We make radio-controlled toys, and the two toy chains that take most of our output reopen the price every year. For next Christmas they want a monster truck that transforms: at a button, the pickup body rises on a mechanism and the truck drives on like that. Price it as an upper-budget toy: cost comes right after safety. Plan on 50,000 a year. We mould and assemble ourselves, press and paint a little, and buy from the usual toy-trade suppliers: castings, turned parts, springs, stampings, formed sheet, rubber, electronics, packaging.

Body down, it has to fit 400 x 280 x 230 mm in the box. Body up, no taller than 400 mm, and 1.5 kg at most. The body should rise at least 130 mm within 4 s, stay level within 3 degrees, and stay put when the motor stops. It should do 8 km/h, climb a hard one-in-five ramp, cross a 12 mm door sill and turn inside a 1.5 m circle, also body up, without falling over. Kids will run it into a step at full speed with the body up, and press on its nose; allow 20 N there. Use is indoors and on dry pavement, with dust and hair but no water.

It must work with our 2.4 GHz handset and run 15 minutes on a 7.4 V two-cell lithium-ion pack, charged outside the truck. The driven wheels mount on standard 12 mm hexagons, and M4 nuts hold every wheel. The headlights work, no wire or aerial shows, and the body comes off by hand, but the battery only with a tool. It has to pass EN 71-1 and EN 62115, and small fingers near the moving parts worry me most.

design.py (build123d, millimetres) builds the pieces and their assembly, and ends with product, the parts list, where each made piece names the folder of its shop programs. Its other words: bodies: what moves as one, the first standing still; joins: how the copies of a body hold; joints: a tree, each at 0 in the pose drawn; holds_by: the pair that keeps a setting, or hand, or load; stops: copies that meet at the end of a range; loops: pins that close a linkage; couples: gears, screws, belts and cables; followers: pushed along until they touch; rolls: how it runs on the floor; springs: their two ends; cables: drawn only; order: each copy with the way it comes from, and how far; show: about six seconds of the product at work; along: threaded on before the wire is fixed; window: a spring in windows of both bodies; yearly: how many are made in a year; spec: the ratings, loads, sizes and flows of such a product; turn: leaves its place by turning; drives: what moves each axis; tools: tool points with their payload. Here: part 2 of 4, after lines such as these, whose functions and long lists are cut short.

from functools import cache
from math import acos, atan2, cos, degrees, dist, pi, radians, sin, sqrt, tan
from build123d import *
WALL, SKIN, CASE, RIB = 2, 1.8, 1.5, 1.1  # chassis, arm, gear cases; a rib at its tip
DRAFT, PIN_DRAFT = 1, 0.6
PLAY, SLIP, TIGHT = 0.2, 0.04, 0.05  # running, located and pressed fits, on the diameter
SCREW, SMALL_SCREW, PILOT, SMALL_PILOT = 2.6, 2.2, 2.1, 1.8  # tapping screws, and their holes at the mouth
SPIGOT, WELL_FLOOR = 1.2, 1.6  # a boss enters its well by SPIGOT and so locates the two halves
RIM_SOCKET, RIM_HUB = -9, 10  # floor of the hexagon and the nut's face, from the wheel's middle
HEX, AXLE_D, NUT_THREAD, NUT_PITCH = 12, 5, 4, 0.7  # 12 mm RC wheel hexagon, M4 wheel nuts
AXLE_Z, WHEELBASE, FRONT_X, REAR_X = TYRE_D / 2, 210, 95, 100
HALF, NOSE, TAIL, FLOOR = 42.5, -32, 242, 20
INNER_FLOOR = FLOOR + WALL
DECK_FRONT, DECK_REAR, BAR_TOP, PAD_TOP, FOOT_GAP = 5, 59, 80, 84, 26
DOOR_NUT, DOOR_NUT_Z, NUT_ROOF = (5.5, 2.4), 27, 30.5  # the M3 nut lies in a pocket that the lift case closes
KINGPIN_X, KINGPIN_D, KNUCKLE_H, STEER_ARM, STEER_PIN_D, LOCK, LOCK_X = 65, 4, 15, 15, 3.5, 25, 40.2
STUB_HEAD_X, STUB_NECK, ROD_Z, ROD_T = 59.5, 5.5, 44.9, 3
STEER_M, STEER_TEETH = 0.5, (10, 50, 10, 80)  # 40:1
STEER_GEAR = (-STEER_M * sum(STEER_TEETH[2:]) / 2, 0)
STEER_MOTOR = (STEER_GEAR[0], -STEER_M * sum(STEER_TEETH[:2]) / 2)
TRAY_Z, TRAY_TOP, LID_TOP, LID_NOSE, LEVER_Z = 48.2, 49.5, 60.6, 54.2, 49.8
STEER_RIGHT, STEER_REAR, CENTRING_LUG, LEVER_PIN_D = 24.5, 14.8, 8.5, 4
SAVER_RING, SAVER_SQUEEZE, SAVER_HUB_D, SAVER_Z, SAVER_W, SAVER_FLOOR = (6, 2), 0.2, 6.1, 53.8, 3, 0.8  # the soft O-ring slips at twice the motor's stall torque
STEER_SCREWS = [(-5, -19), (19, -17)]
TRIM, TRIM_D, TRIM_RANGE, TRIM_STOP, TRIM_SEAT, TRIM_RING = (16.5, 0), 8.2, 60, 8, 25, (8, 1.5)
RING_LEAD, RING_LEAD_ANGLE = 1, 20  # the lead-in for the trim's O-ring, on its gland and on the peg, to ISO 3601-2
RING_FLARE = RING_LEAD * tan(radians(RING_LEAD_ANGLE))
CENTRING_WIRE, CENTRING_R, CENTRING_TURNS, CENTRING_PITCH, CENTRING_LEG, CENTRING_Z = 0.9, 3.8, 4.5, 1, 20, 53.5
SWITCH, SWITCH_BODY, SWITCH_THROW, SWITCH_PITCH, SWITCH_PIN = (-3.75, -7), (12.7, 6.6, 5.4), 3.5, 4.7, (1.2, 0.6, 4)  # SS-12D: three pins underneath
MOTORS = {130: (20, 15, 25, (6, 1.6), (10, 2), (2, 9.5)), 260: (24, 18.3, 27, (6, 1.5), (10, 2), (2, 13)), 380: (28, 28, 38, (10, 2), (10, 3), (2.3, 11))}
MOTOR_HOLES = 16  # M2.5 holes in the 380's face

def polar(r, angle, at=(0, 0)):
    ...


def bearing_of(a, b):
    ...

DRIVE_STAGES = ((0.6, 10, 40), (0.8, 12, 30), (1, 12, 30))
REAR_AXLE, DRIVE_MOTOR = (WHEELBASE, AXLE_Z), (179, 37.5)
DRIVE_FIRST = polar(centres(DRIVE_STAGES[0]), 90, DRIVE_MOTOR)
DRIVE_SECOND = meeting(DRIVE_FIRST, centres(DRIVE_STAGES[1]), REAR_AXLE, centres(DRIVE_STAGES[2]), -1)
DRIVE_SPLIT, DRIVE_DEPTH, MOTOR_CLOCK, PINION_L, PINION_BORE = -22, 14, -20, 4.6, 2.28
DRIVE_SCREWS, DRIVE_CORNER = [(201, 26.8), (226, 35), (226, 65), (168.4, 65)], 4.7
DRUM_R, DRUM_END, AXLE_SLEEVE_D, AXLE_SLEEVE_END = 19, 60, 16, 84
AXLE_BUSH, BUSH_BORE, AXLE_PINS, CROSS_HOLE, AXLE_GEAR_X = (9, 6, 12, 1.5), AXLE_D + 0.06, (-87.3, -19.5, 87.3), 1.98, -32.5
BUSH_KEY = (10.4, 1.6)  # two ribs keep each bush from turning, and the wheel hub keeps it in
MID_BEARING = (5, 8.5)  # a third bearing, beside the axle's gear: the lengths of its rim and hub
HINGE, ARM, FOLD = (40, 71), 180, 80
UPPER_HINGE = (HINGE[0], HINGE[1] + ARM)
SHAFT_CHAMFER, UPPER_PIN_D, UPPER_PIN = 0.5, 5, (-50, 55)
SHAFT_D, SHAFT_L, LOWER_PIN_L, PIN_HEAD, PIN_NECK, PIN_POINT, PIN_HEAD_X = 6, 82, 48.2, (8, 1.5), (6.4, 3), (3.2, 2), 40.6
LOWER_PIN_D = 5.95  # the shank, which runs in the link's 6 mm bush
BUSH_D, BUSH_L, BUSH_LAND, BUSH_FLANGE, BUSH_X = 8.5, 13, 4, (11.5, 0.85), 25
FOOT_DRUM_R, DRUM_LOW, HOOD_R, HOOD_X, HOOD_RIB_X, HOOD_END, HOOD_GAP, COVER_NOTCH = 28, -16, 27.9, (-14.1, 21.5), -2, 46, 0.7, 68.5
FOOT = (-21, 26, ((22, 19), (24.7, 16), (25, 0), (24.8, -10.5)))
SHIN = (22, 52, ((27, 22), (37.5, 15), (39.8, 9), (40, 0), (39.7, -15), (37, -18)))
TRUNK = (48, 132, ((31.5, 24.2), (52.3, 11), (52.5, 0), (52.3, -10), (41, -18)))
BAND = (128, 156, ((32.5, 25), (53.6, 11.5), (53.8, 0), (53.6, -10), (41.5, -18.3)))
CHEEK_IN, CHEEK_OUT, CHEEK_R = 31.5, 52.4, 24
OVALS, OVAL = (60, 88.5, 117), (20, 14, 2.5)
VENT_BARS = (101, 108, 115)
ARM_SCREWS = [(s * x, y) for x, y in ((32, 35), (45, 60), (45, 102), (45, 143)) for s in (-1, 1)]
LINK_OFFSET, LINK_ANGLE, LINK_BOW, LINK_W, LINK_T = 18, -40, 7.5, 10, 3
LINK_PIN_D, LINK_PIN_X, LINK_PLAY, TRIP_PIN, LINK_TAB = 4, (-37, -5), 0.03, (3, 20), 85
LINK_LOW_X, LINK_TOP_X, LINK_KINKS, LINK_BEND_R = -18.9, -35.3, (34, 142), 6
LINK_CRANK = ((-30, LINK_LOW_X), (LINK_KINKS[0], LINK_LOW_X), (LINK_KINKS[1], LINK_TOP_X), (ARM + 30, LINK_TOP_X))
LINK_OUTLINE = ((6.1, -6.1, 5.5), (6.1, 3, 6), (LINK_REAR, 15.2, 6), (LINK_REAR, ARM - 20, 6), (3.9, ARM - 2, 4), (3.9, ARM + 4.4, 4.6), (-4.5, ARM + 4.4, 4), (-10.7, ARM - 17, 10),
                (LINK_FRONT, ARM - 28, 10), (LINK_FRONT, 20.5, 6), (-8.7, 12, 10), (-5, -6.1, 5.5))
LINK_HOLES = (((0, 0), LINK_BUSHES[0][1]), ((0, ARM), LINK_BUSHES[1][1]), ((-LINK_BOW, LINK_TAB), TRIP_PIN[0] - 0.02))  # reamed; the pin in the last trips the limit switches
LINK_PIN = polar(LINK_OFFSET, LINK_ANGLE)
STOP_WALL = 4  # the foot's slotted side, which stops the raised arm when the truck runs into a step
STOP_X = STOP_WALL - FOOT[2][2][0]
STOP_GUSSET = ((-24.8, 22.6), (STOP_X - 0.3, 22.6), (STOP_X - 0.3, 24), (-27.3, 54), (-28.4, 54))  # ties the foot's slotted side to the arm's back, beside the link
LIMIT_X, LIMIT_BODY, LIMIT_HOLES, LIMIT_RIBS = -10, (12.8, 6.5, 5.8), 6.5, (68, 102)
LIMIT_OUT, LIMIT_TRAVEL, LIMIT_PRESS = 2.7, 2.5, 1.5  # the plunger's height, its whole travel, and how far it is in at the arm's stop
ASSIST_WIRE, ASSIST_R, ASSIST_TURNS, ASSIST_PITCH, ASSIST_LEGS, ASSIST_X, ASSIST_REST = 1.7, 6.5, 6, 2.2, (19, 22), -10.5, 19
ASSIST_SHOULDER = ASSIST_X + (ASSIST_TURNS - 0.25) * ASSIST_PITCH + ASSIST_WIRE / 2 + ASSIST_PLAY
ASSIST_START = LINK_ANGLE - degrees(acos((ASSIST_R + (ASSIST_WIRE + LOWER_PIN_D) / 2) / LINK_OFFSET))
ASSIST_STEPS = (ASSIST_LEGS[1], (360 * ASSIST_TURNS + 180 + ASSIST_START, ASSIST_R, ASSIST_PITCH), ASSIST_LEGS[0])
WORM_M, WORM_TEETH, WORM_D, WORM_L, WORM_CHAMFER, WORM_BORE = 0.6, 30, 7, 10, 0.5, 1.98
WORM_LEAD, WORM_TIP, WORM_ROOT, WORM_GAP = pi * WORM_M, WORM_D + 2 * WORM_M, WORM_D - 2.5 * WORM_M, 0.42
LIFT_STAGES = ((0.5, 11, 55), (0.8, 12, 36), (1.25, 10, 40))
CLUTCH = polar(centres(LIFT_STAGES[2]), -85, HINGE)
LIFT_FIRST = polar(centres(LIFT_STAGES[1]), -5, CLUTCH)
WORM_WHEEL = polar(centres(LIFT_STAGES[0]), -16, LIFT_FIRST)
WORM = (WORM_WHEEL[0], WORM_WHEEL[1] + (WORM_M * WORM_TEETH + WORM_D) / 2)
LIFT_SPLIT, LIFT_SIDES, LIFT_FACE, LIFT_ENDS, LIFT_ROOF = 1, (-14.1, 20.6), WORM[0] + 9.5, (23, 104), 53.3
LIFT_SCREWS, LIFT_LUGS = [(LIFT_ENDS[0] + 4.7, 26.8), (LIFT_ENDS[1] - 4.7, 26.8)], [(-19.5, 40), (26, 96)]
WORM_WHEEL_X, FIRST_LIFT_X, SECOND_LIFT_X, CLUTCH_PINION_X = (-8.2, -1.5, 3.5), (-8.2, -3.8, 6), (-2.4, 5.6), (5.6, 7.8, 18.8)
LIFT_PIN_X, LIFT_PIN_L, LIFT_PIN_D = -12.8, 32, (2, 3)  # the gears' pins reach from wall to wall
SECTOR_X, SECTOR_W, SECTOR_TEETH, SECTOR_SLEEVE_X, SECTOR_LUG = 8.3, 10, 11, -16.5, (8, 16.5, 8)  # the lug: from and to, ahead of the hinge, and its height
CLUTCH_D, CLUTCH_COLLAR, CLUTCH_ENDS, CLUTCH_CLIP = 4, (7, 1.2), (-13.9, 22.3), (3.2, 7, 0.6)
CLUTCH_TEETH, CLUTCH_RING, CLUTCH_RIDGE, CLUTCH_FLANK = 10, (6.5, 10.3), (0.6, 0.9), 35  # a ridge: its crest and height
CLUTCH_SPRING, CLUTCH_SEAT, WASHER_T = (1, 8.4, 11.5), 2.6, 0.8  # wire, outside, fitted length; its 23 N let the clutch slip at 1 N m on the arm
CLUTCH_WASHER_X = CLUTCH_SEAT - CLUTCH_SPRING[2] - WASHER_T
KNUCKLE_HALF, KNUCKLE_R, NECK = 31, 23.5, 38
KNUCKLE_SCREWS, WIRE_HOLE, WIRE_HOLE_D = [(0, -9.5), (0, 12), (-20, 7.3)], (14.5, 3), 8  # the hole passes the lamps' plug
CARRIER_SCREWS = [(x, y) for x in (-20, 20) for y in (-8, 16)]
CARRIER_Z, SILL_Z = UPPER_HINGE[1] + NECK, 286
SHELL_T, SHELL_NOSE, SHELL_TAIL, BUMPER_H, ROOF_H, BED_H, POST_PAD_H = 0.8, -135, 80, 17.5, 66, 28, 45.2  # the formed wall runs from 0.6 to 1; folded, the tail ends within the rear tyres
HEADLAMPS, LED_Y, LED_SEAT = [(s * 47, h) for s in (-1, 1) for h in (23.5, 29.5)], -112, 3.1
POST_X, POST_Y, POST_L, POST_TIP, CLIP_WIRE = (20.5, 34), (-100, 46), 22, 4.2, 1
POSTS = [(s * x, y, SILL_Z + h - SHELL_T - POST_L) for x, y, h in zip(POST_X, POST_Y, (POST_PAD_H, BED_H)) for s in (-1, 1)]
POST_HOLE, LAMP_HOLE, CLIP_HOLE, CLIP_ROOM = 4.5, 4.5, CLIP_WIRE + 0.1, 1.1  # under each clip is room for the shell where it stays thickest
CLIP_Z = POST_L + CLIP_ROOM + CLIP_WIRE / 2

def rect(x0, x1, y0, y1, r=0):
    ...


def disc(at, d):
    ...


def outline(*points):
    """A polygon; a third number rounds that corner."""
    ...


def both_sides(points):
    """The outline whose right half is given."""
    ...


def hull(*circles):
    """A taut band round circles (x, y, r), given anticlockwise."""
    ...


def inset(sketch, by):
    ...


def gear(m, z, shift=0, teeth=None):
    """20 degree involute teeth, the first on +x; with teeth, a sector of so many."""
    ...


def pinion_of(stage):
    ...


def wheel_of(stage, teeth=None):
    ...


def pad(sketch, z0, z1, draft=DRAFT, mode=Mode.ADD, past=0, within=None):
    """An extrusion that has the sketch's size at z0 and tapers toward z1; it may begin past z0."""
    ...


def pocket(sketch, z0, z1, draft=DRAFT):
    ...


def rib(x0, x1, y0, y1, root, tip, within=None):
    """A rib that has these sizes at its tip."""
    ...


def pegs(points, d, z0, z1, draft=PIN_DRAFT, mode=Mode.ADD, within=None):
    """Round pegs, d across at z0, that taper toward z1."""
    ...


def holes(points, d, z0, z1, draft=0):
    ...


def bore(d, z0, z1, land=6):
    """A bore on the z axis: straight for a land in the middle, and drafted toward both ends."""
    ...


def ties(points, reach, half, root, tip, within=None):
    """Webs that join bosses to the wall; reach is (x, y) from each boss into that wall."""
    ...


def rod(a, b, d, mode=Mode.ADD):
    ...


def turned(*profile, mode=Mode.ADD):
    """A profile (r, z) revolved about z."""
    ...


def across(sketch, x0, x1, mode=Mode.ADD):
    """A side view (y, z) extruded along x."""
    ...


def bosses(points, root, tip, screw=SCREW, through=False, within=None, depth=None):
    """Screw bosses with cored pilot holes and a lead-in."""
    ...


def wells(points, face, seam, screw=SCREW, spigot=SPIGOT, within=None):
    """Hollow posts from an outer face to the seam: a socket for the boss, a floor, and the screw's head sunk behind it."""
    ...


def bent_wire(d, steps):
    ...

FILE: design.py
# ---- Gears, all hidden: axis z
def compound(wheel, pinion, wheel_w, pinion_w, pin_d, draft=0):
    """A wheel from z = 0, with the next stage's pinion on top of it."""
    root, hub = wheel[0] * (wheel[2] / 2 - 1.6), pinion[0] * (pinion[1] / 2 + 1.35)
    with BuildPart() as p:
        pad(wheel_of(wheel), 0, wheel_w, 0)
        if wheel_w > 3:
            pocket(disc((0, 0), 2 * root - 3.2) - disc((0, 0), pin_d + 3.6), 0, wheel_w - 2, 3)
        pad(pinion_of(pinion), wheel_w, wheel_w + pinion_w, draft)
        if hub - pin_d / 2 > 6.5:
            pocket(disc((0, 0), 9.8) - disc((0, 0), pin_d + 2.8), wheel_w + pinion_w, wheel_w + 2, PIN_DRAFT)
        bore(pin_d + 0.12, 0, wheel_w + pinion_w, min(wheel_w + 2, 7))
    return p.part


STEER_STAGES = ((STEER_M, *STEER_TEETH[:2]), (STEER_M, *STEER_TEETH[2:]))


def make_steering_pinion():
    with BuildPart() as p:
        pad(pinion_of(STEER_STAGES[0]), 0, 4.5, 0)
        holes([(0, 0)], MOTORS[130][5][0] - TIGHT, 0, 4.5)
    return p.part


SAVER_GROOVE_D = SAVER_HUB_D + 2 * SAVER_RING[1] * (1 - SAVER_SQUEEZE)


def make_steering_gear():
    """It drives its pinion through a squeezed O-ring, which slips when a wheel is knocked."""
    with BuildPart() as p:
        pad(wheel_of(STEER_STAGES[0]), 0, SAVER_W, 0)
        holes([(0, 0)], SAVER_HUB_D + 0.1, 0, SAVER_W)
        holes([(0, 0)], SAVER_GROOVE_D, SAVER_FLOOR, SAVER_W)
        holes([(0, 0)], SAVER_GROOVE_D + 0.6, SAVER_W, SAVER_W - 0.3, 45)
    return p.part


def make_saver_pinion():
    """z = 0 is the flange that the steering gear lies on."""
    low = LEVER_Z - SAVER_Z
    with BuildPart() as p:
        pad(pinion_of(STEER_STAGES[1]), -0.8, low, 0)
        pegs([(0, 0)], 9, 0, -0.8, 0)
        turned((0, 0), (SAVER_HUB_D / 2, 0), (SAVER_HUB_D / 2, SAVER_W - 0.3), (SAVER_HUB_D / 2 - 0.3, SAVER_W), (0, SAVER_W))
        holes([(0, 0)], 2.12, low, SAVER_W)
    return p.part


def make_steering_lever():
    """A toothed sector toward -x, a lug for the centring spring toward +x, and the pin that moves the tie rod."""
    teeth, thick = 15, 3
    with BuildPart() as p:
        pad(Rot(0, 0, 180 - 180 * (teeth - 1) / STEER_TEETH[3]) * wheel_of(STEER_STAGES[1], teeth), 0, thick, 0)
        pad(hull((0, 0, 4.6), (0, STEER_ARM, LEVER_PIN_D / 2 + 1)), 0, thick, 0)
        pad(hull((0, 0, 4.5), (CENTRING_LUG, 0, 3.6)), 0, thick, 0)
        pegs([(0, 0)], 6.2, thick, 7.8)
        pegs([(CENTRING_LUG, 0)], 2 * CENTRING_R - CENTRING_WIRE + TIGHT, thick, 8.9)
        holes([(CENTRING_LUG, 0)], 3.4, 0, 8.9, PIN_DRAFT)
        pegs([(0, STEER_ARM)], LEVER_PIN_D, 0, ROD_Z + 0.2 - LEVER_Z, 0)
        holes([(0, 0)], 2.15, 0, 7.8)
    return p.part


def make_drive_pinion():
    with BuildPart() as p:
        pad(pinion_of(DRIVE_STAGES[0]), 0, PINION_L, 0)
        holes([(0, 0)], PINION_BORE, 0, PINION_L)
    return p.part


def make_first_drive_gear():
    return compound(*DRIVE_STAGES[:2], 4.5, 8, 2.5)


def make_second_drive_gear():
    return compound(*DRIVE_STAGES[1:], 5, 8, 3)


def make_axle_gear():
    pin = AXLE_PINS[1] - AXLE_GEAR_X
    with BuildPart() as p:
        pad(wheel_of(DRIVE_STAGES[2]), 0, 6.8, 0)
        pocket(disc((0, 0), 23) - disc((0, 0), 10.6), 0, 4.6, 3)
        pegs([(0, 0)], 11.4, 6.8, pin + 1.5)
        pocket(rect(-7, 7, -1.02, 1.02), pin + 1.5, pin - 1, 0)  # takes the axle's cross pin
        bore(AXLE_D + SLIP, 0, pin + 1.5, 7)
    return p.part


def make_first_lift_gear():
    left, step, right = FIRST_LIFT_X
    return compound(*LIFT_STAGES[:2], step - left, right - step, LIFT_PIN_D[1], PIN_DRAFT)


def make_second_lift_gear():
    """Loose on the clutch spindle; z = 0 is the grooved face that the spring presses on the clutch pinion."""
    left, right = SECOND_LIFT_X
    with BuildPart() as p:
        pad(wheel_of(LIFT_STAGES[1]), 0, left - right, 0)
        pocket(disc((0, 0), 22.6) - disc((0, 0), CLUTCH_SPRING[1] - 2 * CLUTCH_SPRING[0] - 0.35), left - right, CLUTCH_SEAT - right, DRAFT)
        clutch_face(Mode.SUBTRACT)
        holes([(0, 0)], CLUTCH_D + 0.12, 0, left - right)
    return p.part


def bush_socket(s):
    """The room that the hinge bush on side s takes, with the hinge along x."""
    taper = BUSH_L * tan(radians(PIN_DRAFT))
    return Solid.make_cone(BUSH_D / 2, BUSH_D / 2 - taper, BUSH_L, Plane((s * BUSH_X, 0, 0), x_dir=(0, 1, 0), z_dir=(-s, 0, 0)))


def make_sector():
    """A lug (-x) keys it to the arm; both hinge bushes are pressed into its hub, which carries the assist spring."""
    pitch, sleeve, (_, reach, height) = 360 / LIFT_STAGES[2][2], SECTOR_SLEEVE_X - SECTOR_X, SECTOR_LUG
    first = bearing_of(HINGE, CLUTCH) - pitch / 2
    last, leg = first + pitch * (SECTOR_TEETH - 1), ASSIST_X + ASSIST_PITCH * ASSIST_STEPS[1][0] / 360 - SECTOR_X
    finger = polar(7, ASSIST_START + 90, polar(ASSIST_R + ASSIST_WIRE / 2 + 1.8, ASSIST_START))
    with BuildPart() as p:
        pad(Rot(0, 0, first) * wheel_of(LIFT_STAGES[2], SECTOR_TEETH), SECTOR_W, 0, PIN_DRAFT)
        pad(rect(-reach, 0, -height / 2, height / 2, 0.8), SECTOR_W, 0, PIN_DRAFT)
        pegs([(0, 0)], 12.6, SECTOR_W, 0)
        pegs([(0, 0)], 10.7, 0, sleeve)
        web = Pos(*polar(3, (first + last) / 2)) * outline((0, 0), polar(30, first + 2), polar(42, (first + last) / 2), polar(30, last - 2))
        pocket((web & disc((0, 0), 41)) - disc((0, 0), 13), 0, SECTOR_W - 3, 1)
        pocket(rect(2.2 - reach, -6.6, 2.2 - height / 2, height / 2 - 2.2, 0.5), 0, SECTOR_W - 3, 1)
        rib(-0.7, 0.7, 0, ASSIST_R + 1, SECTOR_W, ASSIST_SHOULDER - SECTOR_X)  # the spring's shoulder
        pegs([finger], 3, leg - 1.5, SECTOR_W - 2, -PIN_DRAFT)  # the spring's leg is parked on this finger, until the lower pin's point lifts it off
        pad(hull((0, 0, 0.8), (*finger, 0.8)), SECTOR_W - 2, 0.5, PIN_DRAFT)
        bore(SHAFT_D + 0.3, sleeve, SECTOR_W, 2)
        for s, mouth in ((-1, sleeve), (1, SECTOR_W)):
            floor = s * (BUSH_X - BUSH_L) - SECTOR_X
            holes([(0, 0)], BUSH_D - TIGHT - 2 * BUSH_L * tan(radians(PIN_DRAFT)), floor, mouth, -PIN_DRAFT)
    return p.part


def make_worm():
    """Single start, right hand, lead angle 4.9 degrees: it holds the arm without power, and runs in a straight-toothed wheel."""
    lead, tip, root = WORM_LEAD, WORM_TIP / 2, WORM_ROOT / 2
    half = lambda r: WORM_GAP / 2 + (r - root) * tan(radians(20))
    with BuildPart(mode=Mode.PRIVATE) as turn:
        with BuildSketch(Plane.XZ):
            Polygon((root, -half(root)), (tip + 0.2, -half(tip + 0.2)), (tip + 0.2, half(tip + 0.2)), (root, half(root)), align=None)
        sweep(path=Edge.make_helix(lead, lead, WORM_D / 2), is_frenet=True)
    with BuildPart() as p:
        Cylinder(tip, WORM_L, rotation=(0, 0, 40))
        chamfer(p.edges().filter_by(GeomType.CIRCLE), WORM_CHAMFER)
        for k in range(-4, 4):
            add(Pos(0, 0, k * lead) * turn.part, mode=Mode.SUBTRACT)
        holes([(0, 0)], WORM_BORE, -WORM_L, WORM_L)
    return p.part


def clutch_face(mode=Mode.ADD):
    """Radial ridges that hang under z = 0, or the grooves that they lie in."""
    (inner, outer), (crest, high), more = CLUTCH_RING, CLUTCH_RIDGE, 0.2 * (mode != Mode.ADD)
    base = crest / 2 + high / tan(radians(CLUTCH_FLANK))
    ridge = (Plane.YZ.offset(inner - more) * outline((-base, 0), (base, 0), (crest / 2, -high), (-crest / 2, -high))).face()
    add([Rot(0, 0, 360 * k / CLUTCH_TEETH) * Solid.extrude(ridge, (outer - inner + 2 * more, 0, 0)) for k in range(CLUTCH_TEETH)], mode=mode)


def make_worm_wheel():
    left, step, right = WORM_WHEEL_X
    with BuildPart() as p:
        pad(gear(WORM_M, WORM_TEETH), 0, right - step, 0)
        pocket(disc((0, 0), 13) - disc((0, 0), LIFT_PIN_D[0] + 3.6), 0, right - step - 2, 3)
        pad(pinion_of(LIFT_STAGES[0]), right - step, right - left, 0)
        bore(LIFT_PIN_D[0] + 0.12, 0, right - left, 7)
    return p.part


def make_clutch_pinion():
    flange, top = (x - CLUTCH_PINION_X[0] for x in CLUTCH_PINION_X[1:])
    with BuildPart() as p:
        pegs([(0, 0)], 2 * CLUTCH_RING[1] + 1, 0, flange, 0)
        pad(pinion_of(LIFT_STAGES[2]), flange, top, PIN_DRAFT)
        clutch_face()
        bore(CLUTCH_D - TIGHT, 0, top)
        holes([(0, 0)], CLUTCH_COLLAR[0] + PLAY, top, top - CLUTCH_COLLAR[1])
    return p.part


def spindle_profile(r, rim, collar, start, end):
    return (0, start), (r - 0.3, start), (r, start + 0.3), (r, collar[0]), (rim, collar[0], 0.2), (rim, collar[1], 0.2), (r, collar[1]), (r, end - 0.3), (r - 0.3, end), (0, end)


CLUTCH_SPINDLE = spindle_profile(CLUTCH_D / 2, CLUTCH_COLLAR[0] / 2, (CLUTCH_PINION_X[2] - CLUTCH_COLLAR[1], CLUTCH_PINION_X[2]), *CLUTCH_ENDS)
CLUTCH_GROOVE = (CLUTCH_WASHER_X - CLUTCH_CLIP[2], CLUTCH_WASHER_X + 0.05)


def make_clutch_spindle():
    """z = 0 is the truck's middle. The spring's force stays between its collar and an E-clip."""
    with BuildPart() as p:
        turned(*CLUTCH_SPINDLE)
        pocket(disc((0, 0), 2 * CLUTCH_D) - disc((0, 0), CLUTCH_CLIP[0]), *CLUTCH_GROOVE, 0)
    return p.part


def make_clutch_spring():
    wire, outside, length = CLUTCH_SPRING
    with BuildPart() as p:
        pegs([(0, 0)], outside, 0, length, 0)
        holes([(0, 0)], outside - 2 * wire, 0, length)
    return p.part


# ---- Steering
def make_steering_knuckle():
    """z is the stub axle, y the kingpins, x the steering arm; one piece serves both sides."""
    spindle = FRONT_X + RIM_SOCKET - 0.3 - KINGPIN_X
    with BuildPart() as p:
        for z in (-1.7, 1.7):
            pad(both_sides(((3.6, KNUCKLE_H), (6, 4), (6, -4), (3.6, -KNUCKLE_H))) + rect(0, STEER_ARM + 2.6, -1.8, 1.8), 0, z, 0)
        for s in (-1, 1):
            rod((0, s * (KNUCKLE_H - 1.5), 0), (0, s * KNUCKLE_H, 0), 7.6)
            rod((0, s * KNUCKLE_H, 0), (0, s * (KNUCKLE_H + 3.2), 0), KINGPIN_D)
        rod((STEER_ARM, ROD_Z - AXLE_Z + 0.1, 0), (STEER_ARM, AXLE_Z - ROD_Z - 0.1, 0), STEER_PIN_D)
        with BuildPart():  # the steering arm's gusset
            pad(rect(0, STEER_ARM, -1.6, 1.6), 0, 12, PIN_DRAFT)
            extrude(Plane.XZ * outline((0, 0), (STEER_ARM, 0), (STEER_ARM - 1, 1.7), (3, 10), (0, 10)), 3, both=True, mode=Mode.INTERSECT)
        pegs([(0, 0)], 9.6, 0, spindle)
        pegs([(0, 0)], 9.6, 0, STUB_HEAD_X - KINGPIN_X)
        holes([(0, 0)], AXLE_D - TIGHT, spindle - 3, spindle)  # the stub axle is gripped at both ends
        holes([(0, 0)], AXLE_D - TIGHT, spindle - 3, STUB_HEAD_X - KINGPIN_X + 3, -PIN_DRAFT)
        holes([(0, 0)], STUB_NECK - TIGHT, STUB_HEAD_X - KINGPIN_X, STUB_HEAD_X - KINGPIN_X + 3)
    return p.part


STUB_SHOULDER = FRONT_X + RIM_HUB + 0.3 - STUB_HEAD_X
STUB_END, THREAD_BLANK = STUB_SHOULDER + 7.5, NUT_THREAD - 0.65 * NUT_PITCH
STUB_HEAD = ((0, -2.2), (2.6, -2.2), (3.5, -1.4), (3.5, 0))
STUB_SHANK = ((STUB_NECK / 2, 0), (STUB_NECK / 2, 2.5), (AXLE_D / 2, 3), (AXLE_D / 2, STUB_SHOULDER), (THREAD_BLANK / 2, STUB_SHOULDER))


def make_stub_axle():
    with BuildPart() as p:
        turned(*STUB_HEAD, *STUB_SHANK, (THREAD_BLANK / 2, STUB_SHOULDER + NUT_PITCH), (NUT_THREAD / 2, STUB_SHOULDER + NUT_PITCH), (NUT_THREAD / 2, STUB_END), (0, STUB_END))
    return p.part


def make_tie_rod():
    stop = LOCK_X - STEER_ARM * sin(radians(LOCK)) - 0.08
    with BuildPart() as p:
        pad(rect(-KINGPIN_X, KINGPIN_X, -2.5, 2.5) + rect(-4.8, 4.8, -4.6, 4.6, 1.5) + [disc((s * KINGPIN_X, 0), STEER_PIN_D + 4) for s in (-1, 1)], 0, ROD_T, 0)
        for s in (-1, 1):
            pad(rect(s * (stop - 2.5), s * stop, -2.5, 2.5), 0, -2.5, 0)  # lock stops
        holes([(-KINGPIN_X, 0), (KINGPIN_X, 0)], STEER_PIN_D + PLAY, 0, ROD_T)
        pocket(hull(*[(0, s * 0.6, (LEVER_PIN_D + PLAY) / 2) for s in (-1, 1)]), 0, ROD_T, 0)
    return p.part


def steering_plan(w):
    return inset(outline((-37.4, -9, 4), (-30.6, -24.2, 6), (STEER_RIGHT, -24.2, 4), (STEER_RIGHT, STEER_REAR, 2), (11.2, STEER_REAR), (11.2, 19.8, 3), (-11.2, 19.8, 3), (-21, STEER_REAR), (-37.4, STEER_REAR, 13)), w)


def motor_section(size, play=0):
    d, flats = MOTORS[size][:2]
    return disc((0, 0), d + play) & rect(-d, d, -(flats + play) / 2, (flats + play) / 2) if flats < d else disc((0, 0), d + play)


def make_steering_case():
    x, y = STEER_MOTOR
    with BuildPart() as p:
        pad(steering_plan(0), TRAY_TOP, TRAY_Z, 0)
        # The motor's front boss sets its mesh; a short sleeve keys its flats and leaves the can in the air
        pad(Pos(x, y) * motor_section(130, 2.8), TRAY_Z - 6, TRAY_Z, -PIN_DRAFT)
        pocket(Pos(x, y) * motor_section(130, 0.2), TRAY_Z, TRAY_Z - 6, -DRAFT)
        holes([STEER_MOTOR], MOTORS[130][3][0] + SLIP, TRAY_Z, TRAY_TOP)
        pegs([(0, 0), STEER_GEAR], 4.8, TRAY_Z, 46)
        pegs([(0, 0), STEER_GEAR], 4, TRAY_TOP, LEVER_Z - 0.1, 0)
        holes([(0, 0), STEER_GEAR], 2 + SLIP, 47, LEVER_Z)
        pocket(both_sides(((9.1, 11, 1), (9.1, 15.6, 1), (3, 17.7))), TRAY_Z, TRAY_TOP, 0)  # for the lever's pin
        holes(STEER_SCREWS, 2 * SCREW + PLAY, TRAY_Z, TRAY_TOP)
        holes([TRIM], 8.4, TRAY_Z, TRAY_TOP)
    return p.part

def make_steering_lid():
    roof = LID_TOP - 1.3
    x, y = SWITCH
    w, d = SWITCH_BODY[0] / 2, SWITCH_BODY[1] / 2
    with BuildPart() as p:
        for wall, nose_wall, mode in ((0, 0, Mode.ADD), (1.3, RIB, Mode.SUBTRACT)):
            pad(steering_plan(wall) & rect(-50, 50, -50, STEER_REAR - wall), TRAY_TOP, LID_TOP - wall, mode=mode)
            pad(steering_plan(wall), TRAY_TOP, LID_NOSE - nose_wall, mode=mode)  # the nose is low, to pass under the lift's sector
        pegs([(0, 0)], 4.8, roof, 57.8)
        pegs([STEER_GEAR], SAVER_GROOVE_D + 1.2, roof, SAVER_Z + SAVER_W + 0.2)
        holes([(0, 0), STEER_GEAR], 2 + SLIP, 56, 59.2)
        pegs(STEER_SCREWS, 2 * SCREW, TRAY_Z - SPIGOT, TRAY_TOP, 0)
        ties(STEER_SCREWS[:1], (0, -4.3), SCREW, roof, TRAY_TOP)
        ties(STEER_SCREWS[1:], (4.6, 0), SCREW, roof, TRAY_TOP)
        pegs(STEER_SCREWS, 2 * SCREW + 1, TRAY_TOP, roof, -PIN_DRAFT)
        holes(STEER_SCREWS, PILOT, TRAY_Z - SPIGOT, roof, PIN_DRAFT)
        # Seat of the main switch
        pad(rect(x - w - 1.2, x + w + 1.2, y - d - 1.2, y + d + 1.2), LID_TOP, LID_TOP + 2, 0)
        pocket(rect(x - w + 0.02, x + w - 0.02, y - d + 0.02, y + d - 0.02), LID_TOP, LID_TOP + 2, 0)
        pocket(rect(x - w + 0.7, x + w - 0.7, y - 8.4, y + 1.4), LID_TOP + 2, roof, 0)  # for its pins and their wires
    return p.part


def make_trim_peg():
    """Turned from below with a coin or screwdriver; its eccentric end lies between the centring spring's legs."""
    with BuildPart() as p:
        turned((0, FLOOR), (TRIM_D / 2 - RING_FLARE, FLOOR, 0.2), (TRIM_D / 2, FLOOR + RING_LEAD, 0.5), (TRIM_D / 2, TRIM_SEAT), (6.3, TRIM_SEAT), (6.3, TRIM_SEAT + 1.5), (4.35, TRIM_SEAT + 1.5), (4.05, 52), (0, 52))
        pegs([(0.6, 0)], 2 * CENTRING_R - CENTRING_WIRE, 52, LID_TOP - 1.5, 0)
        pad(rect(4, TRIM_STOP + 1.5, -1, 1), TRIM_SEAT, TRIM_SEAT + 1.5, 0)
        holes([(0, 0)], 5, FLOOR, 50.4, PIN_DRAFT)
        holes([(0.6, 0)], 3.4, LID_TOP - 1.5, 52, PIN_DRAFT)
        pocket(rect(-5, 5, -0.7, 0.7), FLOOR, FLOOR + 1.5, 3)
    return p.part


CENTRING_STEPS = (CENTRING_LEG, (360 * CENTRING_TURNS, CENTRING_R, CENTRING_PITCH), CENTRING_LEG)


def make_centring_spring():
    return bent_wire(CENTRING_WIRE, CENTRING_STEPS)


def make_switch_slider():
    with BuildPart() as p:
        pad(rect(-5, 5, -2.7, 2.7), 0, 8.2)
        chamfer(p.edges().group_by(Axis.Z)[-1], 0.4)
        pad(rect(-4.6, 4.6, 2, 4.2), 0, 1, 0)  # this lip lies under the housing
        pocket(rect(-1.48, 1.48, -1.48, 1.48), 0, 6.4, 0)
    return p.part


# ---- Rear drive: x toward the tail, y up, z across from the seam
def drive_plan(w):
    return hull((*DRIVE_MOTOR, 15.3 - w), *[(*at, DRIVE_CORNER - w) for at in DRIVE_SCREWS])


def bush_key():
    return rect(-BUSH_KEY[0] / 2, BUSH_KEY[0] / 2, -BUSH_KEY[1] / 2, BUSH_KEY[1] / 2)


def drive_case(way, drum):
    """A gear case half with its axle housing; drum: the housing's outline (r, distance from the truck's middle)."""
    at = lambda x: x - way * DRIVE_SPLIT
    sleeve, seat, end = AXLE_SLEEVE_D / 2, (AXLE_BUSH[0] + SLIP) / 2, at(AXLE_SLEEVE_END)
    radius = lambda z: DRUM_R - (z - DRIVE_DEPTH) * tan(radians(PIN_DRAFT))
    shoulder = at(drum[0][1])
    outside = [(DRUM_R, DRIVE_DEPTH), (radius(shoulder), shoulder), *[(r, at(x)) for r, x in drum[1:]], (sleeve + 0.3, at(DRUM_END)), (sleeve, end)]
    inside = [(DRUM_R - CASE, DRIVE_DEPTH - 3), (radius(shoulder) - CASE, shoulder - 1.7), *[(r - 1.2, at(x) - 1.7) for r, x in drum[1:]], (sleeve - 1.7, at(DRUM_END) - 1.7), (sleeve - 2, end - 6), (seat + 0.04, end - 6), (seat, end - 3), (seat, end)]
    with BuildPart() as housing:
        turned(*[(r, way * z) for r, z in outside + inside[::-1]][:-1], (DRUM_R - CASE, way * DRIVE_DEPTH))
        pocket(inset(bush_key(), -SLIP), way * end, way * (end - 6), -PIN_DRAFT)
    with BuildPart() as p:
        pad(drive_plan(0), 0, way * DRIVE_DEPTH)
        pocket(drive_plan(CASE), 0, way * (DRIVE_DEPTH - WALL))
        holes([REAR_AXLE], 2 * (DRUM_R - CASE), way * DRIVE_DEPTH, way * (DRIVE_DEPTH - WALL))
        with Locations(REAR_AXLE):
            add(housing.part)
    return p.part


def make_drive_case_right():
    floor = DRIVE_DEPTH - WALL
    with BuildPart() as p:
        add(drive_case(1, ((DRUM_R, 54), (13, 57.5))))
        holes([DRIVE_MOTOR], MOTORS[380][3][0] + 0.1, floor, DRIVE_DEPTH)
        holes([polar(s * MOTOR_HOLES / 2, MOTOR_CLOCK, DRIVE_MOTOR) for s in (-1, 1)], 2.8, floor, DRIVE_DEPTH)
        for at, d, face in ((DRIVE_FIRST, 2.5, 9.2), (DRIVE_SECOND, 3, 2.2)):
            pegs([at], d + 2.6, face, floor, -PIN_DRAFT)
            holes([at], d + SLIP, DRIVE_DEPTH - 1.2, face, -PIN_DRAFT)
        pegs(DRIVE_SCREWS, 2 * DRIVE_CORNER - 2.1, 0, floor, -PIN_DRAFT)
        bosses(DRIVE_SCREWS, floor, -SPIGOT)
    return p.part


def make_drive_case_left():
    floor = WALL - DRIVE_DEPTH
    with BuildPart() as p:
        add(drive_case(-1, ((DRUM_R, 56), (15.5, 56.1), (15.2, 59.9))))
        pegs([DRIVE_FIRST], 5.1, -3.7, floor, -PIN_DRAFT)
        holes([DRIVE_FIRST], 2.5 + SLIP, DRIVE_DEPTH - 21.3, -3.7, -PIN_DRAFT)
        holes([DRIVE_FIRST], 2.5, -DRIVE_DEPTH, DRIVE_DEPTH - 22.7, PIN_DRAFT)
        pegs([DRIVE_SECOND], 5.6, -11.2, floor, 0)
        pegs([DRIVE_SECOND], 5.6, -DRIVE_DEPTH, -DRIVE_DEPTH - 2.5, 0)
        holes([DRIVE_SECOND], 3 + SLIP, -DRIVE_DEPTH - 1.3, -11.2, -PIN_DRAFT)
        wells(DRIVE_SCREWS, -DRIVE_DEPTH, 0)
        with BuildPart(mode=Mode.PRIVATE) as stop:  # the middle bearing seats on three ribs
            rib(DRUM_R - CASE - 1.6, DRUM_R - 1, -RIB / 2, RIB / 2, -(56 + DRIVE_SPLIT) + 1, floor - MID_BEARING[0])
        with Locations(REAR_AXLE), PolarLocations(0, 3):
            add(stop.part)
    return p.part


AXLE_SHOULDER, AXLE_END, RELIEF_D, RELIEF_W = REAR_X + RIM_HUB - 0.5, REAR_X + RIM_HUB + 7.5, 3, 1.6


def make_rear_axle():
    relief = ((AXLE_D / 2, AXLE_SHOULDER), (RELIEF_D / 2, AXLE_SHOULDER), (RELIEF_D / 2, AXLE_SHOULDER + RELIEF_W), (NUT_THREAD / 2, AXLE_SHOULDER + RELIEF_W))
    half = [*relief, (NUT_THREAD / 2, AXLE_END - 0.5), (NUT_THREAD / 2 - 0.5, AXLE_END), (0, AXLE_END)]
    with BuildPart() as p:
        turned(*half, *[(r, -z) for r, z in half[::-1]])
        for z in AXLE_PINS:
            rod((-5, 0, z), (5, 0, z), CROSS_HOLE, Mode.SUBTRACT)
    return p.part


def make_axle_bush():
    d, length, flange, thick = AXLE_BUSH
    with BuildPart() as p:
        turned((BUSH_BORE / 2, -length), (d / 2, -length), (d / 2, 0), (flange / 2, 0), (flange / 2, thick), (BUSH_BORE / 2, thick))
        pad(bush_key() - disc((0, 0), d - 1), 0, -length, 0)
    return p.part


def make_middle_bearing():
    """Pressed into the left axle housing's mouth; z = 0 is its face there, and the hub stands out to stop the axle's gear."""
    rim, hub = MID_BEARING
    nose = DRIVE_SPLIT - DRIVE_DEPTH + WALL - AXLE_GEAR_X + 0.2
    with BuildPart() as p:
        pegs([(0, 0)], 2 * (DRUM_R - CASE) + TIGHT, 0, rim, 0)
        holes([(0, 0)], 2 * (DRUM_R - CASE - WALL), rim, WALL, 3)
        pegs([(0, 0)], 9, 0, nose, 0)
        pegs([(0, 0)], 9, 0, nose + hub)
        for a in (0, 60, 120):
            pad(Rot(0, 0, a) * rect(-DRUM_R + 2.5, DRUM_R - 2.5, -0.7, 0.7), WALL, rim - 0.5, 0)
        bore(AXLE_D + 0.15, nose, nose + hub)
        holes([(0, 0)], AXLE_D + 1.2, nose, nose + 0.5, 45)
    return p.part


def make_wheel_hub():
    """The 12 mm drive hexagon; z = 0 is its inner face, slotted for the cross pin."""
    length = REAR_X + RIM_SOCKET - AXLE_PINS[2] + 1.5
    with BuildPart() as p:
        with BuildSketch():
            RegularPolygon(HEX / 2, 6, major_radius=False)
        extrude(amount=length)
        pocket(rect(-5.2, 5.2, -1.02, 1.02), 0, 2.5, 0)
        holes([(0, 0)], AXLE_D + 0.1, 0, length)
    return p.part


# ---- Lift case: x toward the tail, y up, z across from the seam
MOTOR_END = LIFT_FACE + MOTORS[260][2]
MOTOR_TOP = WORM[1] + MOTORS[260][1] / 2


def lift_plan(w):
    low, (front, step), rear = INNER_FLOOR + 0.1, LIFT_ENDS, MOTOR_END + 3.7
    box = outline((front, low, 4), (step, low, 4), (step, NUT_ROOF), (rear, NUT_ROOF, 2), (rear, MOTOR_TOP + 1.8, 2), (LIFT_FACE - 2, MOTOR_TOP + 1.8, 2), (LIFT_FACE - 8.5, LIFT_ROOF),
                  (LIFT_FIRST[0], LIFT_ROOF), CLUTCH, (front + 4, 38), (front, 31, 4))
    return inset(box, w) + [disc(at, d - 2 * w) for at, d in ((CLUTCH, 33.8), (LIFT_FIRST, 31.8))]


def lift_case(way):
    front, rear = MOTORS[260][3], MOTORS[260][4]
    outside, lug = LIFT_SIDES[way > 0] - LIFT_SPLIT, LIFT_LUGS[way > 0]
    floor, reach = outside - way * CASE, lug[0] - LIFT_SPLIT
    with BuildPart() as p:
        pad(lift_plan(0), 0, outside, PIN_DRAFT)
        pocket(lift_plan(1.4), 0, floor, PIN_DRAFT)
        # The motor's cradle: a wall at each end, and a shelf under its flat
        low = 2 * WORM[1] - MOTOR_TOP - 0.1
        rib(LIFT_FACE - 0.25 - RIB, LIFT_FACE - 0.25, WORM[1] - 5.5, MOTOR_TOP + 1, floor, 0)
        rib(MOTOR_END + 0.25, MOTOR_END + 2.8, low - 1, MOTOR_TOP + 1, floor, 0)
        rib(LIFT_FACE + 2, MOTOR_END + 1, low - 0.15 - RIB, low - 0.15, floor, 0)
        rod((LIFT_FACE - 3, WORM[1], 0), (LIFT_FACE + 1, WORM[1], 0), front[0] + 0.1, Mode.SUBTRACT)
        rod((MOTOR_END - 1, WORM[1], 0), (MOTOR_END + rear[1] + 0.5, WORM[1], 0), rear[0] + 0.1, Mode.SUBTRACT)
        # Each pin is seated in the side wall; a collar, braced to the bottom wall, spaces its gear
        for at, d, faces in zip((WORM_WHEEL, LIFT_FIRST), LIFT_PIN_D, (WORM_WHEEL_X, FIRST_LIFT_X)):
            face, end = faces[-(way > 0)] + way * 0.2 - LIFT_SPLIT, LIFT_PIN_X + LIFT_PIN_L * (way > 0) + way * 0.1 - LIFT_SPLIT
            pegs([at], d + 3.2, face, floor, -PIN_DRAFT)
            rib(at[0] - RIB / 2, at[0] + RIB / 2, INNER_FLOOR + 1, at[1], floor, face + way)
            holes([at], d + SLIP, end, end - way * 3)
            holes([at], d + SLIP, end - way * 3, face, -PIN_DRAFT)
            holes([at], d + 1, face, face + way * 0.5, 45)
        # Slotted foot
        pad(rect(lug[1] - 5, lug[1] + 5, FLOOR + 8, FLOOR + 10), outside, reach + way * 3.5, PIN_DRAFT)
        extrude(Plane.XZ.offset(-FLOOR - 7) * hull((lug[1], reach, SCREW / 2 + 0.15), (lug[1], reach + way * 5, SCREW / 2 + 0.3)), -4, mode=Mode.SUBTRACT)
    return p.part


def spindle_bearing(inner, outer):
    """A boss in a lift case's side for the clutch spindle, from and to across the truck."""
    way = 1 if outer > inner else -1
    pegs([CLUTCH], CLUTCH_D + 4.4, inner - LIFT_SPLIT, outer - LIFT_SPLIT, 0)
    holes([CLUTCH], CLUTCH_D + 0.1, inner - LIFT_SPLIT, outer - LIFT_SPLIT)
    holes([CLUTCH], CLUTCH_D + 0.7, inner - LIFT_SPLIT, inner - LIFT_SPLIT + way * 0.3, 45)


def sector_window():
    """The room in which the sector dips into the right case."""
    with BuildPart() as p:
        pegs([HINGE], 52.6, SECTOR_X - 0.4 - LIFT_SPLIT, LIFT_SIDES[1], -PIN_DRAFT)
    return p.part.solid()


def make_lift_case_right():
    outside = LIFT_SIDES[1] - LIFT_SPLIT
    floor = outside - CASE
    with BuildPart() as p:
        add(lift_case(1))
        add(sector_window(), mode=Mode.SUBTRACT)
        spindle_bearing(LIFT_SIDES[1] - CASE, CLUTCH_ENDS[1] + 0.1)
        for points, reach in ((LIFT_SCREWS, (0, -3.7)), (LIFT_SCREWS[:1], (-3.7, 0)), (LIFT_SCREWS[1:], (3.7, 0))):
            ties(points, reach, SCREW + 0.1, floor, 0, within=Solid.extrude(lift_plan(0.7).face(), (0, 0, outside)))
        bosses(LIFT_SCREWS, floor, -SPIGOT)
        pocket(rect(MOTOR_END - 6, MOTOR_END - 0.5, WORM[1] - 4.5, WORM[1] + 4.5, 1), floor, outside, 0)  # for the motor's leads
    return p.part


def make_lift_case_left():
    with BuildPart() as p:
        add(lift_case(-1))
        spindle_bearing(CLUTCH_GROOVE[0] - 0.3, LIFT_SIDES[0])
        wells(LIFT_SCREWS, LIFT_SIDES[0] - LIFT_SPLIT, 0)
    return p.part


# ---- Arm: x across, y up the arm from the lower hinge, z forward
def about_hinge(section, y):
    """A section (x, z) swung round the hinge axis at y."""
    return Solid.revolve((Plane.XZ.offset(-y) * section).face(), 360, Axis((0, y, 0), (1, 0, 0)))


def foot_drum(w, r, x0, x1):
    """The back of the foot, w inside its sides: a drum about the hinge, open underneath."""
    half = FOOT[2][2][0] - w
    with BuildPart() as p:
        across(disc((0, 0), 2 * r) + rect(0, FOOT[1], SHIN[2][-1][1] + w, 0), x0, x1)
        pad(rect(-half, half, -19 - 10 * w, 40), 0, -30, PIN_DRAFT, Mode.INTERSECT)
    return p.part


@cache
def arm_body(way, w):
    """The front (1) or back (-1) half of the casing, w inside its skin."""
    past = 3 * (0 < w < SKIN)
    with BuildPart() as p:
        for step in (FOOT, SHIN, TRUNK, BAND)[way < 0:]:
            y0, y1, section = step
            with BuildPart():
                extrude(Plane.XZ.offset(-y0) * inset(both_sides(section), w), y0 - y1)
                pad(rect(-60, 60, y0 + w, y1 - w * (step is BAND)), 0, way * 30, past=past, mode=Mode.INTERSECT)
                if step is FOOT:
                    with BuildPart(mode=Mode.INTERSECT):
                        add(about_hinge(both_sides(((27, 0), (27, 13.5 - 1.4 * w), (22 - 0.4 * w, 19 - w))), 0))
                        pad(rect(-30, 30, 0, 30), -5, 30, 0)
        if way < 0:
            add(foot_drum(w, FOOT_DRUM_R - w, -30, 30))
        r = CHEEK_R - w
        with BuildPart(mode=Mode.PRIVATE) as cheek:
            section = outline((CHEEK_IN - 2, 0), (CHEEK_IN - 2, r), (39.5 - 0.5 * w, r), (49.5 - w, 11 - 0.5 * w), (CHEEK_OUT + 1 - w, 3 - 0.5 * w), (CHEEK_OUT + 1 - w, 0))
            add(about_hinge(section, ARM))
            extrude(Plane.XZ.offset(-ARM) * (section + mirror(section, Plane.XZ, mode=Mode.PRIVATE)), 32)
            across(inset(outline((140, -17.5), (BAND[1] - 1, -17.5), (ARM, -CHEEK_R - 3), (ARM + 40, -CHEEK_R - 3), (ARM + 40, CHEEK_R + 3), (ARM, CHEEK_R + 3), (BAND[1] - 1, 17.5), (140, 17.5)), w), 0, 60, Mode.INTERSECT)
            pad(rect(CHEEK_IN + w, CHEEK_OUT - w, BAND[1] - (4 if w else 1), ARM + 30), 0, way * 30, PIN_DRAFT, past=past, mode=Mode.INTERSECT)
        add([cheek.part, cheek.part.mirror(Plane.YZ)])
    return p.part


def arm_half(way):
    core = arm_body(way, SKIN / 2)
    with BuildPart() as p:
        add(arm_body(way, 0))
        add(arm_body(way, SKIN), mode=Mode.SUBTRACT)
        # The two studs on the right cheek
        for y, d, end in ((ARM, 8.4, 57.5), (ARM + 18.5, 6, 46.5)):
            with BuildPart(mode=Mode.PRIVATE) as stud:
                rod((40, y, 0), (end + 1, y, 0), d)
                pad(rect(39, end, y - 9, y + 9), 0, way * 9, mode=Mode.INTERSECT)
                add(core, mode=Mode.SUBTRACT)
            add(stud.part)
        # Ribs that hold the upper hinge pin and shut in the link's upper eye
        for x in (LINK_PIN_X[0] - 0.4 - RIB, 40.4):
            rib(x, x + RIB, ARM - 15, ARM + 15, way * 24, 0, within=core)
        if way > 0:  # seats that take the link's pull at both hinges
            rib(-CHEEK_IN - 4.2, -CHEEK_IN, ARM - 5.5, ARM + 5.5, 24, -2.5, within=core)
            pocket(rect(-CHEEK_IN - 5, -CHEEK_IN, ARM - UPPER_PIN_D / 2 - 0.025, ARM + UPPER_PIN_D / 2 + 0.025), 0, -2.5, 0)
            for s in (-1, 1):
                rib(s * 21.4, s * FOOT_GAP, -7, 7, 19, 0, within=core)
        rod((UPPER_PIN[0] - 0.2, ARM, 0), (UPPER_PIN[1] + 0.2, ARM, 0), UPPER_PIN_D + 0.02, Mode.SUBTRACT)
        add([bush_socket(s) for s in (-1, 1)], mode=Mode.SUBTRACT)
    return p.part


def on_chamfer(points):
    """A front view (x, y), laid on the trunk's slanted face."""
    (x0, z0), (x1, z1) = TRUNK[2][:2]
    return Face(Wire.make_polygon([(x, y, z0 + (abs(x) - x0) * (z1 - z0) / (x1 - x0) - 0.5) for x, y in points]))


def make_arm_front():
    face = TRUNK[2][0][1]
    with BuildPart() as p:
        add(arm_half(1))
        for w, mode in ((0, Mode.ADD), (SKIN, Mode.SUBTRACT)):
            with BuildPart(mode=Mode.PRIVATE) as oval:
                for z, less in ((face - 1.2 * w, 0), (face + OVAL[2] - w, 0.5)):
                    with BuildSketch(Plane.XY.offset(z)):
                        Ellipse(OVAL[0] / 2 - w - less, OVAL[1] / 2 - w - less)
                loft(ruled=True)
                if not w:
                    fillet(oval.edges().group_by(Axis.Z)[-1], 0.8)
            with Locations(*[(0, y) for y in OVALS]):
                add(oval.part, mode=mode)
        for s in (-1, 1):  # mock vents: a panel with three bars
            extrude(on_chamfer([(s * x, y) for x, y in ((52, 93), (46, 97), (38.5, 98.5), (38.5, 118.5), (47, 122), (52, 126))]), 1, dir=(0, 0, 1))
            for y in VENT_BARS:
                extrude(on_chamfer([(s * x, y + v) for x, v in ((51.8, -1.8), (42.5, -1.8), (41.5, -0.9), (41.5, 0.9), (42.5, 1.8), (51.8, 1.8))]), 1.9, dir=(0, 0, 1))
        pegs([(0, OVALS[0] + 10.5)], 2.4, face, face + 0.5, 30)
        pegs([(0, 13)], 2.4, FOOT[2][0][1], FOOT[2][0][1] + 0.5, 30)
        # Bosses and ribs
        bosses(ARM_SCREWS[:2], 17.9, -SPIGOT, within=arm_body(1, SKIN / 2), depth=15)
        bosses(ARM_SCREWS[2:], 18, -SPIGOT, within=arm_body(1, SKIN / 2), depth=13.5)
        for y in (*LIMIT_RIBS, 132):
            rib(-42, 42, y - RIB / 2, y + RIB / 2, 26, 18.5, within=arm_body(1, SKIN / 2))
        for y in LIMIT_RIBS:  # these keep the limit switches on their pegs
            rib(LIMIT_X - 3, LIMIT_X + 3, y - 0.75, y + 0.75, face - 1, LIMIT_Z + LIMIT_BODY[2] / 2 + 0.1)
        # The assist spring's rest and guide, and three ribs that are notched for the sector's lug
        rib(ASSIST_X - 2, ASSIST_X + 3, ASSIST_REST - 0.7, ASSIST_REST + 0.7, 18, ASSIST_R + ASSIST_WIRE / 2)
        rib(ASSIST_X - 1.2 - RIB, ASSIST_X - 1.2, -3, ASSIST_REST + 0.7, 18, 5.6)
        start, reach, height = SECTOR_LUG
        for x in (SECTOR_X + 1.5, SECTOR_X + SECTOR_W / 2, SECTOR_X + SECTOR_W - 1.5):
            rib(x - 0.65, x + 0.65, -11.5, 12, 19, start, within=arm_body(1, SKIN / 2))
            pocket(rect(x - 1.5, x + 1.5, -height / 2, height / 2), reach + 0.2, start, -0.5)
        pocket(rect(-23, 23, -21, -12), 0, 10, 3)  # clears the lift case, and lets the wires in
    return p.part


def limit_switches():
    """Where the two limit switches' tops lie, and which way their plungers point."""
    swing = -LINK_PIN[1]
    return [(LINK_TAB + way * (swing + TRIP_PIN[0] / 2 + LIMIT_OUT - LIMIT_PRESS), -way) for way in (-1, 1)]


LIMIT_Z = LINK_BOW - LINK_PIN[0]


def stop_slot():
    """Side view of the slot in the foot's left side, whose ends stop the arm on the link's lower pin."""
    with BuildSketch() as s:
        with BuildLine():
            arc = CenterArc((0, 0), LINK_OFFSET, LINK_ANGLE - 90 + 0.8, FOLD - 1.6)
        SlotArc(arc, LOWER_PIN_D + 0.6)
    return s.sketch


def make_arm_back():
    core, floor = arm_body(-1, SKIN / 2), TRUNK[2][-1][1] + SKIN
    with BuildPart() as p:
        add(arm_half(-1))
        add(foot_drum(SKIN, HOOD_R + HOOD_GAP, HOOD_X[0] - HOOD_GAP, 30), mode=Mode.SUBTRACT)  # the gear hood takes the drum's place here
        with BuildPart():  # the thick side that carries the stop slot
            add(foot_drum(0, FOOT_DRUM_R, -30, 0))
            add([foot_drum(STOP_WALL, FOOT_DRUM_R + 5, -30, 30), bush_socket(-1)], mode=Mode.SUBTRACT)
            pocket(rect(-30, 0, FOOT[1] - 3, 40), 0, -30, 0)
        pocket(rect(STOP_X + 0.3, 0, -30, DRUM_LOW), 0, -30, 0)
        across(stop_slot(), -30, STOP_X + 1, Mode.SUBTRACT)
        rib(LINK_LOW_X + LINK_T / 2 + 0.5, LINK_LOW_X + LINK_T / 2 + 0.5 + RIB, 24, 34, floor - 0.5, -3)  # guides the link
        pad(outline(*STOP_GUSSET), -0.3, floor - 0.5, -PIN_DRAFT)
        rod((-CHEEK_IN - 2.2, ARM, 0), (-CHEEK_IN + 1, ARM, 0), 2 * LINK_OFFSET + LINK_PIN_D + 3.4, Mode.SUBTRACT)  # for the link's upper pin
        rod((CHEEK_IN - 1, ARM, 0), (CHEEK_IN + 2.2, ARM, 0), 28, Mode.SUBTRACT)  # for the lamp wires
        wells(ARM_SCREWS, -19, 0, within=core)
        for top, way in limit_switches():
            y, seat = top - way * (LIMIT_BODY[1] - 1.5), LIMIT_Z - LIMIT_BODY[2] / 2
            rib(LIMIT_X - 6, LIMIT_X + 6, y - 1.1, y + 1.1, floor - 0.5, seat)
            pegs([(LIMIT_X + s * LIMIT_HOLES / 2, y) for s in (-1, 1)], 2 - SLIP, seat, seat + 5, 0)
        for x in (12, 32):
            rib(x, x + RIB, 49, 155, floor - 0.5, floor + 4)
        for y in (54, 90, 126):
            rib(0, 40, y, y + RIB, floor - 0.5, floor + 3.5)
    return p.part


def make_link():
    """x toward the tail, y up from its lower eye, z across. A steel strip, bowed to clear the arm's back and cranked out into the left cheek."""
    slope = atan2(LINK_LOW_X - LINK_TOP_X, LINK_KINKS[1] - LINK_KINKS[0])
    faces = [[(y + s * LINK_T / 2 * tan(slope / 2), z + s * LINK_T / 2, *bend) for (y, z), bend in zip(LINK_CRANK, ((), (LINK_BEND_R + LINK_T * (s > 0),), (LINK_BEND_R + LINK_T * (s < 0),), ()))] for s in (-1, 1)]
    with BuildPart() as p:
        pad(outline(*LINK_OUTLINE), -45, -10, 0)
        across(outline(*faces[0], *faces[1][::-1]), -20, 20, Mode.INTERSECT)
        for at, d in LINK_HOLES:
            holes([at], d, -45, -10)
    return p.part


def shaft(d, length):
    with BuildPart() as p:
        Cylinder(d / 2, length, align=(Align.CENTER, Align.CENTER, Align.MIN))
        chamfer(p.edges().filter_by(GeomType.CIRCLE), SHAFT_CHAMFER)
    return p.part


def headed_pin(d, length):
    """z = 0 is the head's underside."""
    r, (head, thick), (neck, grip), (tip, point) = d / 2, PIN_HEAD, PIN_NECK, PIN_POINT
    return (0, -thick), (head / 2, -thick, 0.3), (head / 2, 0), (neck / 2, 0), (neck / 2, grip - 0.4), (r, grip), (r, length - point), (tip / 2, length), (0, length)


def make_hinge_shaft():
    with BuildPart() as p:
        turned(*headed_pin(SHAFT_D, SHAFT_L))
    return p.part


def make_lower_link_pin():
    """It also anchors the assist spring, stops the arm both ways and carries the gear hood."""
    with BuildPart() as p:
        turned(*headed_pin(LOWER_PIN_D, LOWER_PIN_L))
    return p.part


def make_upper_hinge_pin():
    return shaft(UPPER_PIN_D, UPPER_PIN[1] - UPPER_PIN[0])


def make_hinge_bush():
    flange, thick = BUSH_FLANGE
    with BuildPart() as p:
        pegs([(0, 0)], flange, 0, -thick, 0)
        pegs([(0, 0)], BUSH_D, 0, BUSH_L)
        holes([(0, 0)], SHAFT_D + 0.1, -thick, BUSH_LAND)
        holes([(0, 0)], SHAFT_D + 0.1, BUSH_LAND, BUSH_L, -PIN_DRAFT)
        holes([(0, 0)], SHAFT_D + 1.1, -thick, 0.5 - thick, 45)
    return p.part


def make_assist_spring():
    return bent_wire(ASSIST_WIRE, ASSIST_STEPS)


# ---- Knuckle: the origin is on the upper hinge
def knuckle_body(way, w):
    r, past = KNUCKLE_R - w, 3 * (0 < w < SKIN)
    with BuildPart() as p:
        across(disc((0, 0), 2 * r) if way < 0 else hull((0, 0, r), (22 - 3, NECK - 3, 3 - w), (-16 + 3, NECK - 3, 3 - w)), -40, 40)
        pad(rect(-KNUCKLE_HALF + w, KNUCKLE_HALF - w, -30, 30), 0, way * 45, past=past, mode=Mode.INTERSECT)
    return p.part


def knuckle_half(way):
    with BuildPart() as p:
        add(knuckle_body(way, 0))
        add(knuckle_body(way, SKIN), mode=Mode.SUBTRACT)
        rib(-KNUCKLE_HALF, 4.6 - KNUCKLE_HALF, -6, 6 if way > 0 else 24, way * NECK, 0, within=knuckle_body(way, SKIN / 2))  # takes the link's pull
        rod((-40, 0, 0), (40, 0, 0), UPPER_PIN_D + 0.1, Mode.SUBTRACT)
        rod((20, 8, 0), (40, 8, 0), 5, Mode.SUBTRACT)  # for the lamp wires
    return p.part


def make_lower_knuckle():
    core = knuckle_body(-1, SKIN / 2)
    with BuildPart() as p:
        add(knuckle_half(-1))
        rib(LINK_PIN_X[1] - 3, LINK_PIN_X[1] - 0.5, 7, 24, -KNUCKLE_R, -6, within=core)  # the far seat of the link's pin
        rod((-40, *LINK_PIN), (LINK_PIN_X[1], *LINK_PIN), LINK_PIN_D - TIGHT, Mode.SUBTRACT)
        bosses(KNUCKLE_SCREWS, -KNUCKLE_R, SPIGOT, within=core, depth=18)
    return p.part


def make_upper_knuckle():
    with BuildPart() as p:
        add(knuckle_half(1))
        wells(KNUCKLE_SCREWS, NECK, 0)
        bosses(CARRIER_SCREWS, NECK - SKIN, NECK - 8, through=True)
        holes([WIRE_HOLE], WIRE_HOLE_D, NECK - SKIN, NECK)
    return p.part


# ---- Carrier and shell: z = 0 is the underside of each
def make_carrier():
    rail, front, bar = 14, LED_Y - 2.6, HEADLAMPS[-1][0] + 3.8
    rear, ear = UPPER_HINGE[0] + 24, POST_X[1] + 7.5
    plan = both_sides(((bar, front), (bar, front + 7), (28, -92), (28, POST_Y[1] - 20), (ear, POST_Y[1] - 6), (ear, rear, 5)))
    seats = [(x, y + UPPER_HINGE[0]) for x, y in CARRIER_SCREWS]
    lamps = [(x, SILL_Z + h - CARRIER_Z) for x, h in HEADLAMPS]
    with BuildPart() as p:
        pad(plan, 0, rail)
        pocket(inset(plan, 1.6), rail, SKIN)
        for x in (-9, 9):
            rib(x - RIB / 2, x + RIB / 2, front + 1, rear - 1, SKIN, rail - 0.2)
        for s in (-1, 1):  # uprights for the lamps
            x, z = s * HEADLAMPS[-1][0], lamps[-1][1]
            with BuildPart():
                pad(rect(x - 3.15, x + 3.15, front + 0.35, LED_Y + 0.5), SKIN - 0.5, z + 3, PIN_DRAFT)
                extrude(Plane.XZ.offset(100) * hull((x, -5, 4), (x, z, 2.9)), 30, mode=Mode.INTERSECT)
        for x, z in lamps:
            rod((x, front - 1, z), (x, LED_Y + 2, z), LED_SEAT, Mode.SUBTRACT)
        wells([at[:2] for at in POSTS[:2]], 0, POSTS[0][2] - CARRIER_Z, spigot=0)
        pegs([at[:2] for at in POSTS[2:]], 9, SKIN, POSTS[2][2] - CARRIER_Z, 0)
        holes([at[:2] for at in POSTS[2:]] + seats, SCREW + 0.3, 0, 4)
        holes([(WIRE_HOLE[0], UPPER_HINGE[0] + WIRE_HOLE[1])], WIRE_HOLE_D, 0, SKIN)
    return p.part

def make_body_post():
    with BuildPart() as p:
        turned((0, 0), (3.2, 0), (3.45, POST_L - 1.5), (4.6, POST_L - 1.5), (4.6, POST_L), (POST_TIP / 2, POST_L), (POST_TIP / 2 - 0.1, POST_L + 8.5, 1.7), (0, POST_L + 8.5))
        holes([(0, 0)], PILOT, 0, POST_L - 2, PIN_DRAFT)
        rod((0, -5, CLIP_Z), (0, 5, CLIP_Z), CLIP_HOLE, Mode.SUBTRACT)
    return p.part


def clip_steps():
    """An R-clip: a leg through the post, a loop, and a wave that snaps round the post."""
    loop, wave, hug, leg, slope, wrap = 2.8, 2, (POST_TIP + CLIP_WIRE) / 2, 7, 35, 45
    u, v = polar(wave, slope - 90, polar(hug + wave, 90 - wrap))
    run = (loop + loop * cos(radians(slope)) - v) / sin(radians(slope))
    straight = leg + u + run * cos(radians(slope)) + loop * sin(radians(slope))
    return leg, (straight, (90 + slope, loop), (90, loop), run, (-slope - wrap, wave), (2 * wrap, hug), (-wrap - 35, wave), 2.5)


def make_body_clip():
    return bent_wire(CLIP_WIRE, clip_steps()[1])


def shell_plan(nose, front, rear, tail, corner):
    """Plan of the shell: a bowed nose, and sides that widen toward the tail."""
    with BuildSketch() as s:
        with BuildLine():
            ThreePointArc((-front, nose + 13), (0, nose), (front, nose + 13))
            Polyline((front, nose + 13), (rear, tail), (-rear, tail), (-front, nose + 13))
        make_face()
        fillet(s.vertices(), corner)
    return s.sketch


def on_nose(x, width, proud, setback, half, t):
    """Plan of a block with bevelled sides that stands on the bowed nose."""
    bevel = tan(radians(35))
    block = both_sides(((width / 2 + 2.5 * bevel, 2.5), (width / 2 - proud * bevel, -proud)))
    return Pos(x, SHELL_NOSE + setback + 13 * (x / half) ** 2) * Rot(0, 0, degrees(atan2(26 * x, half ** 2))) * inset(block, t)
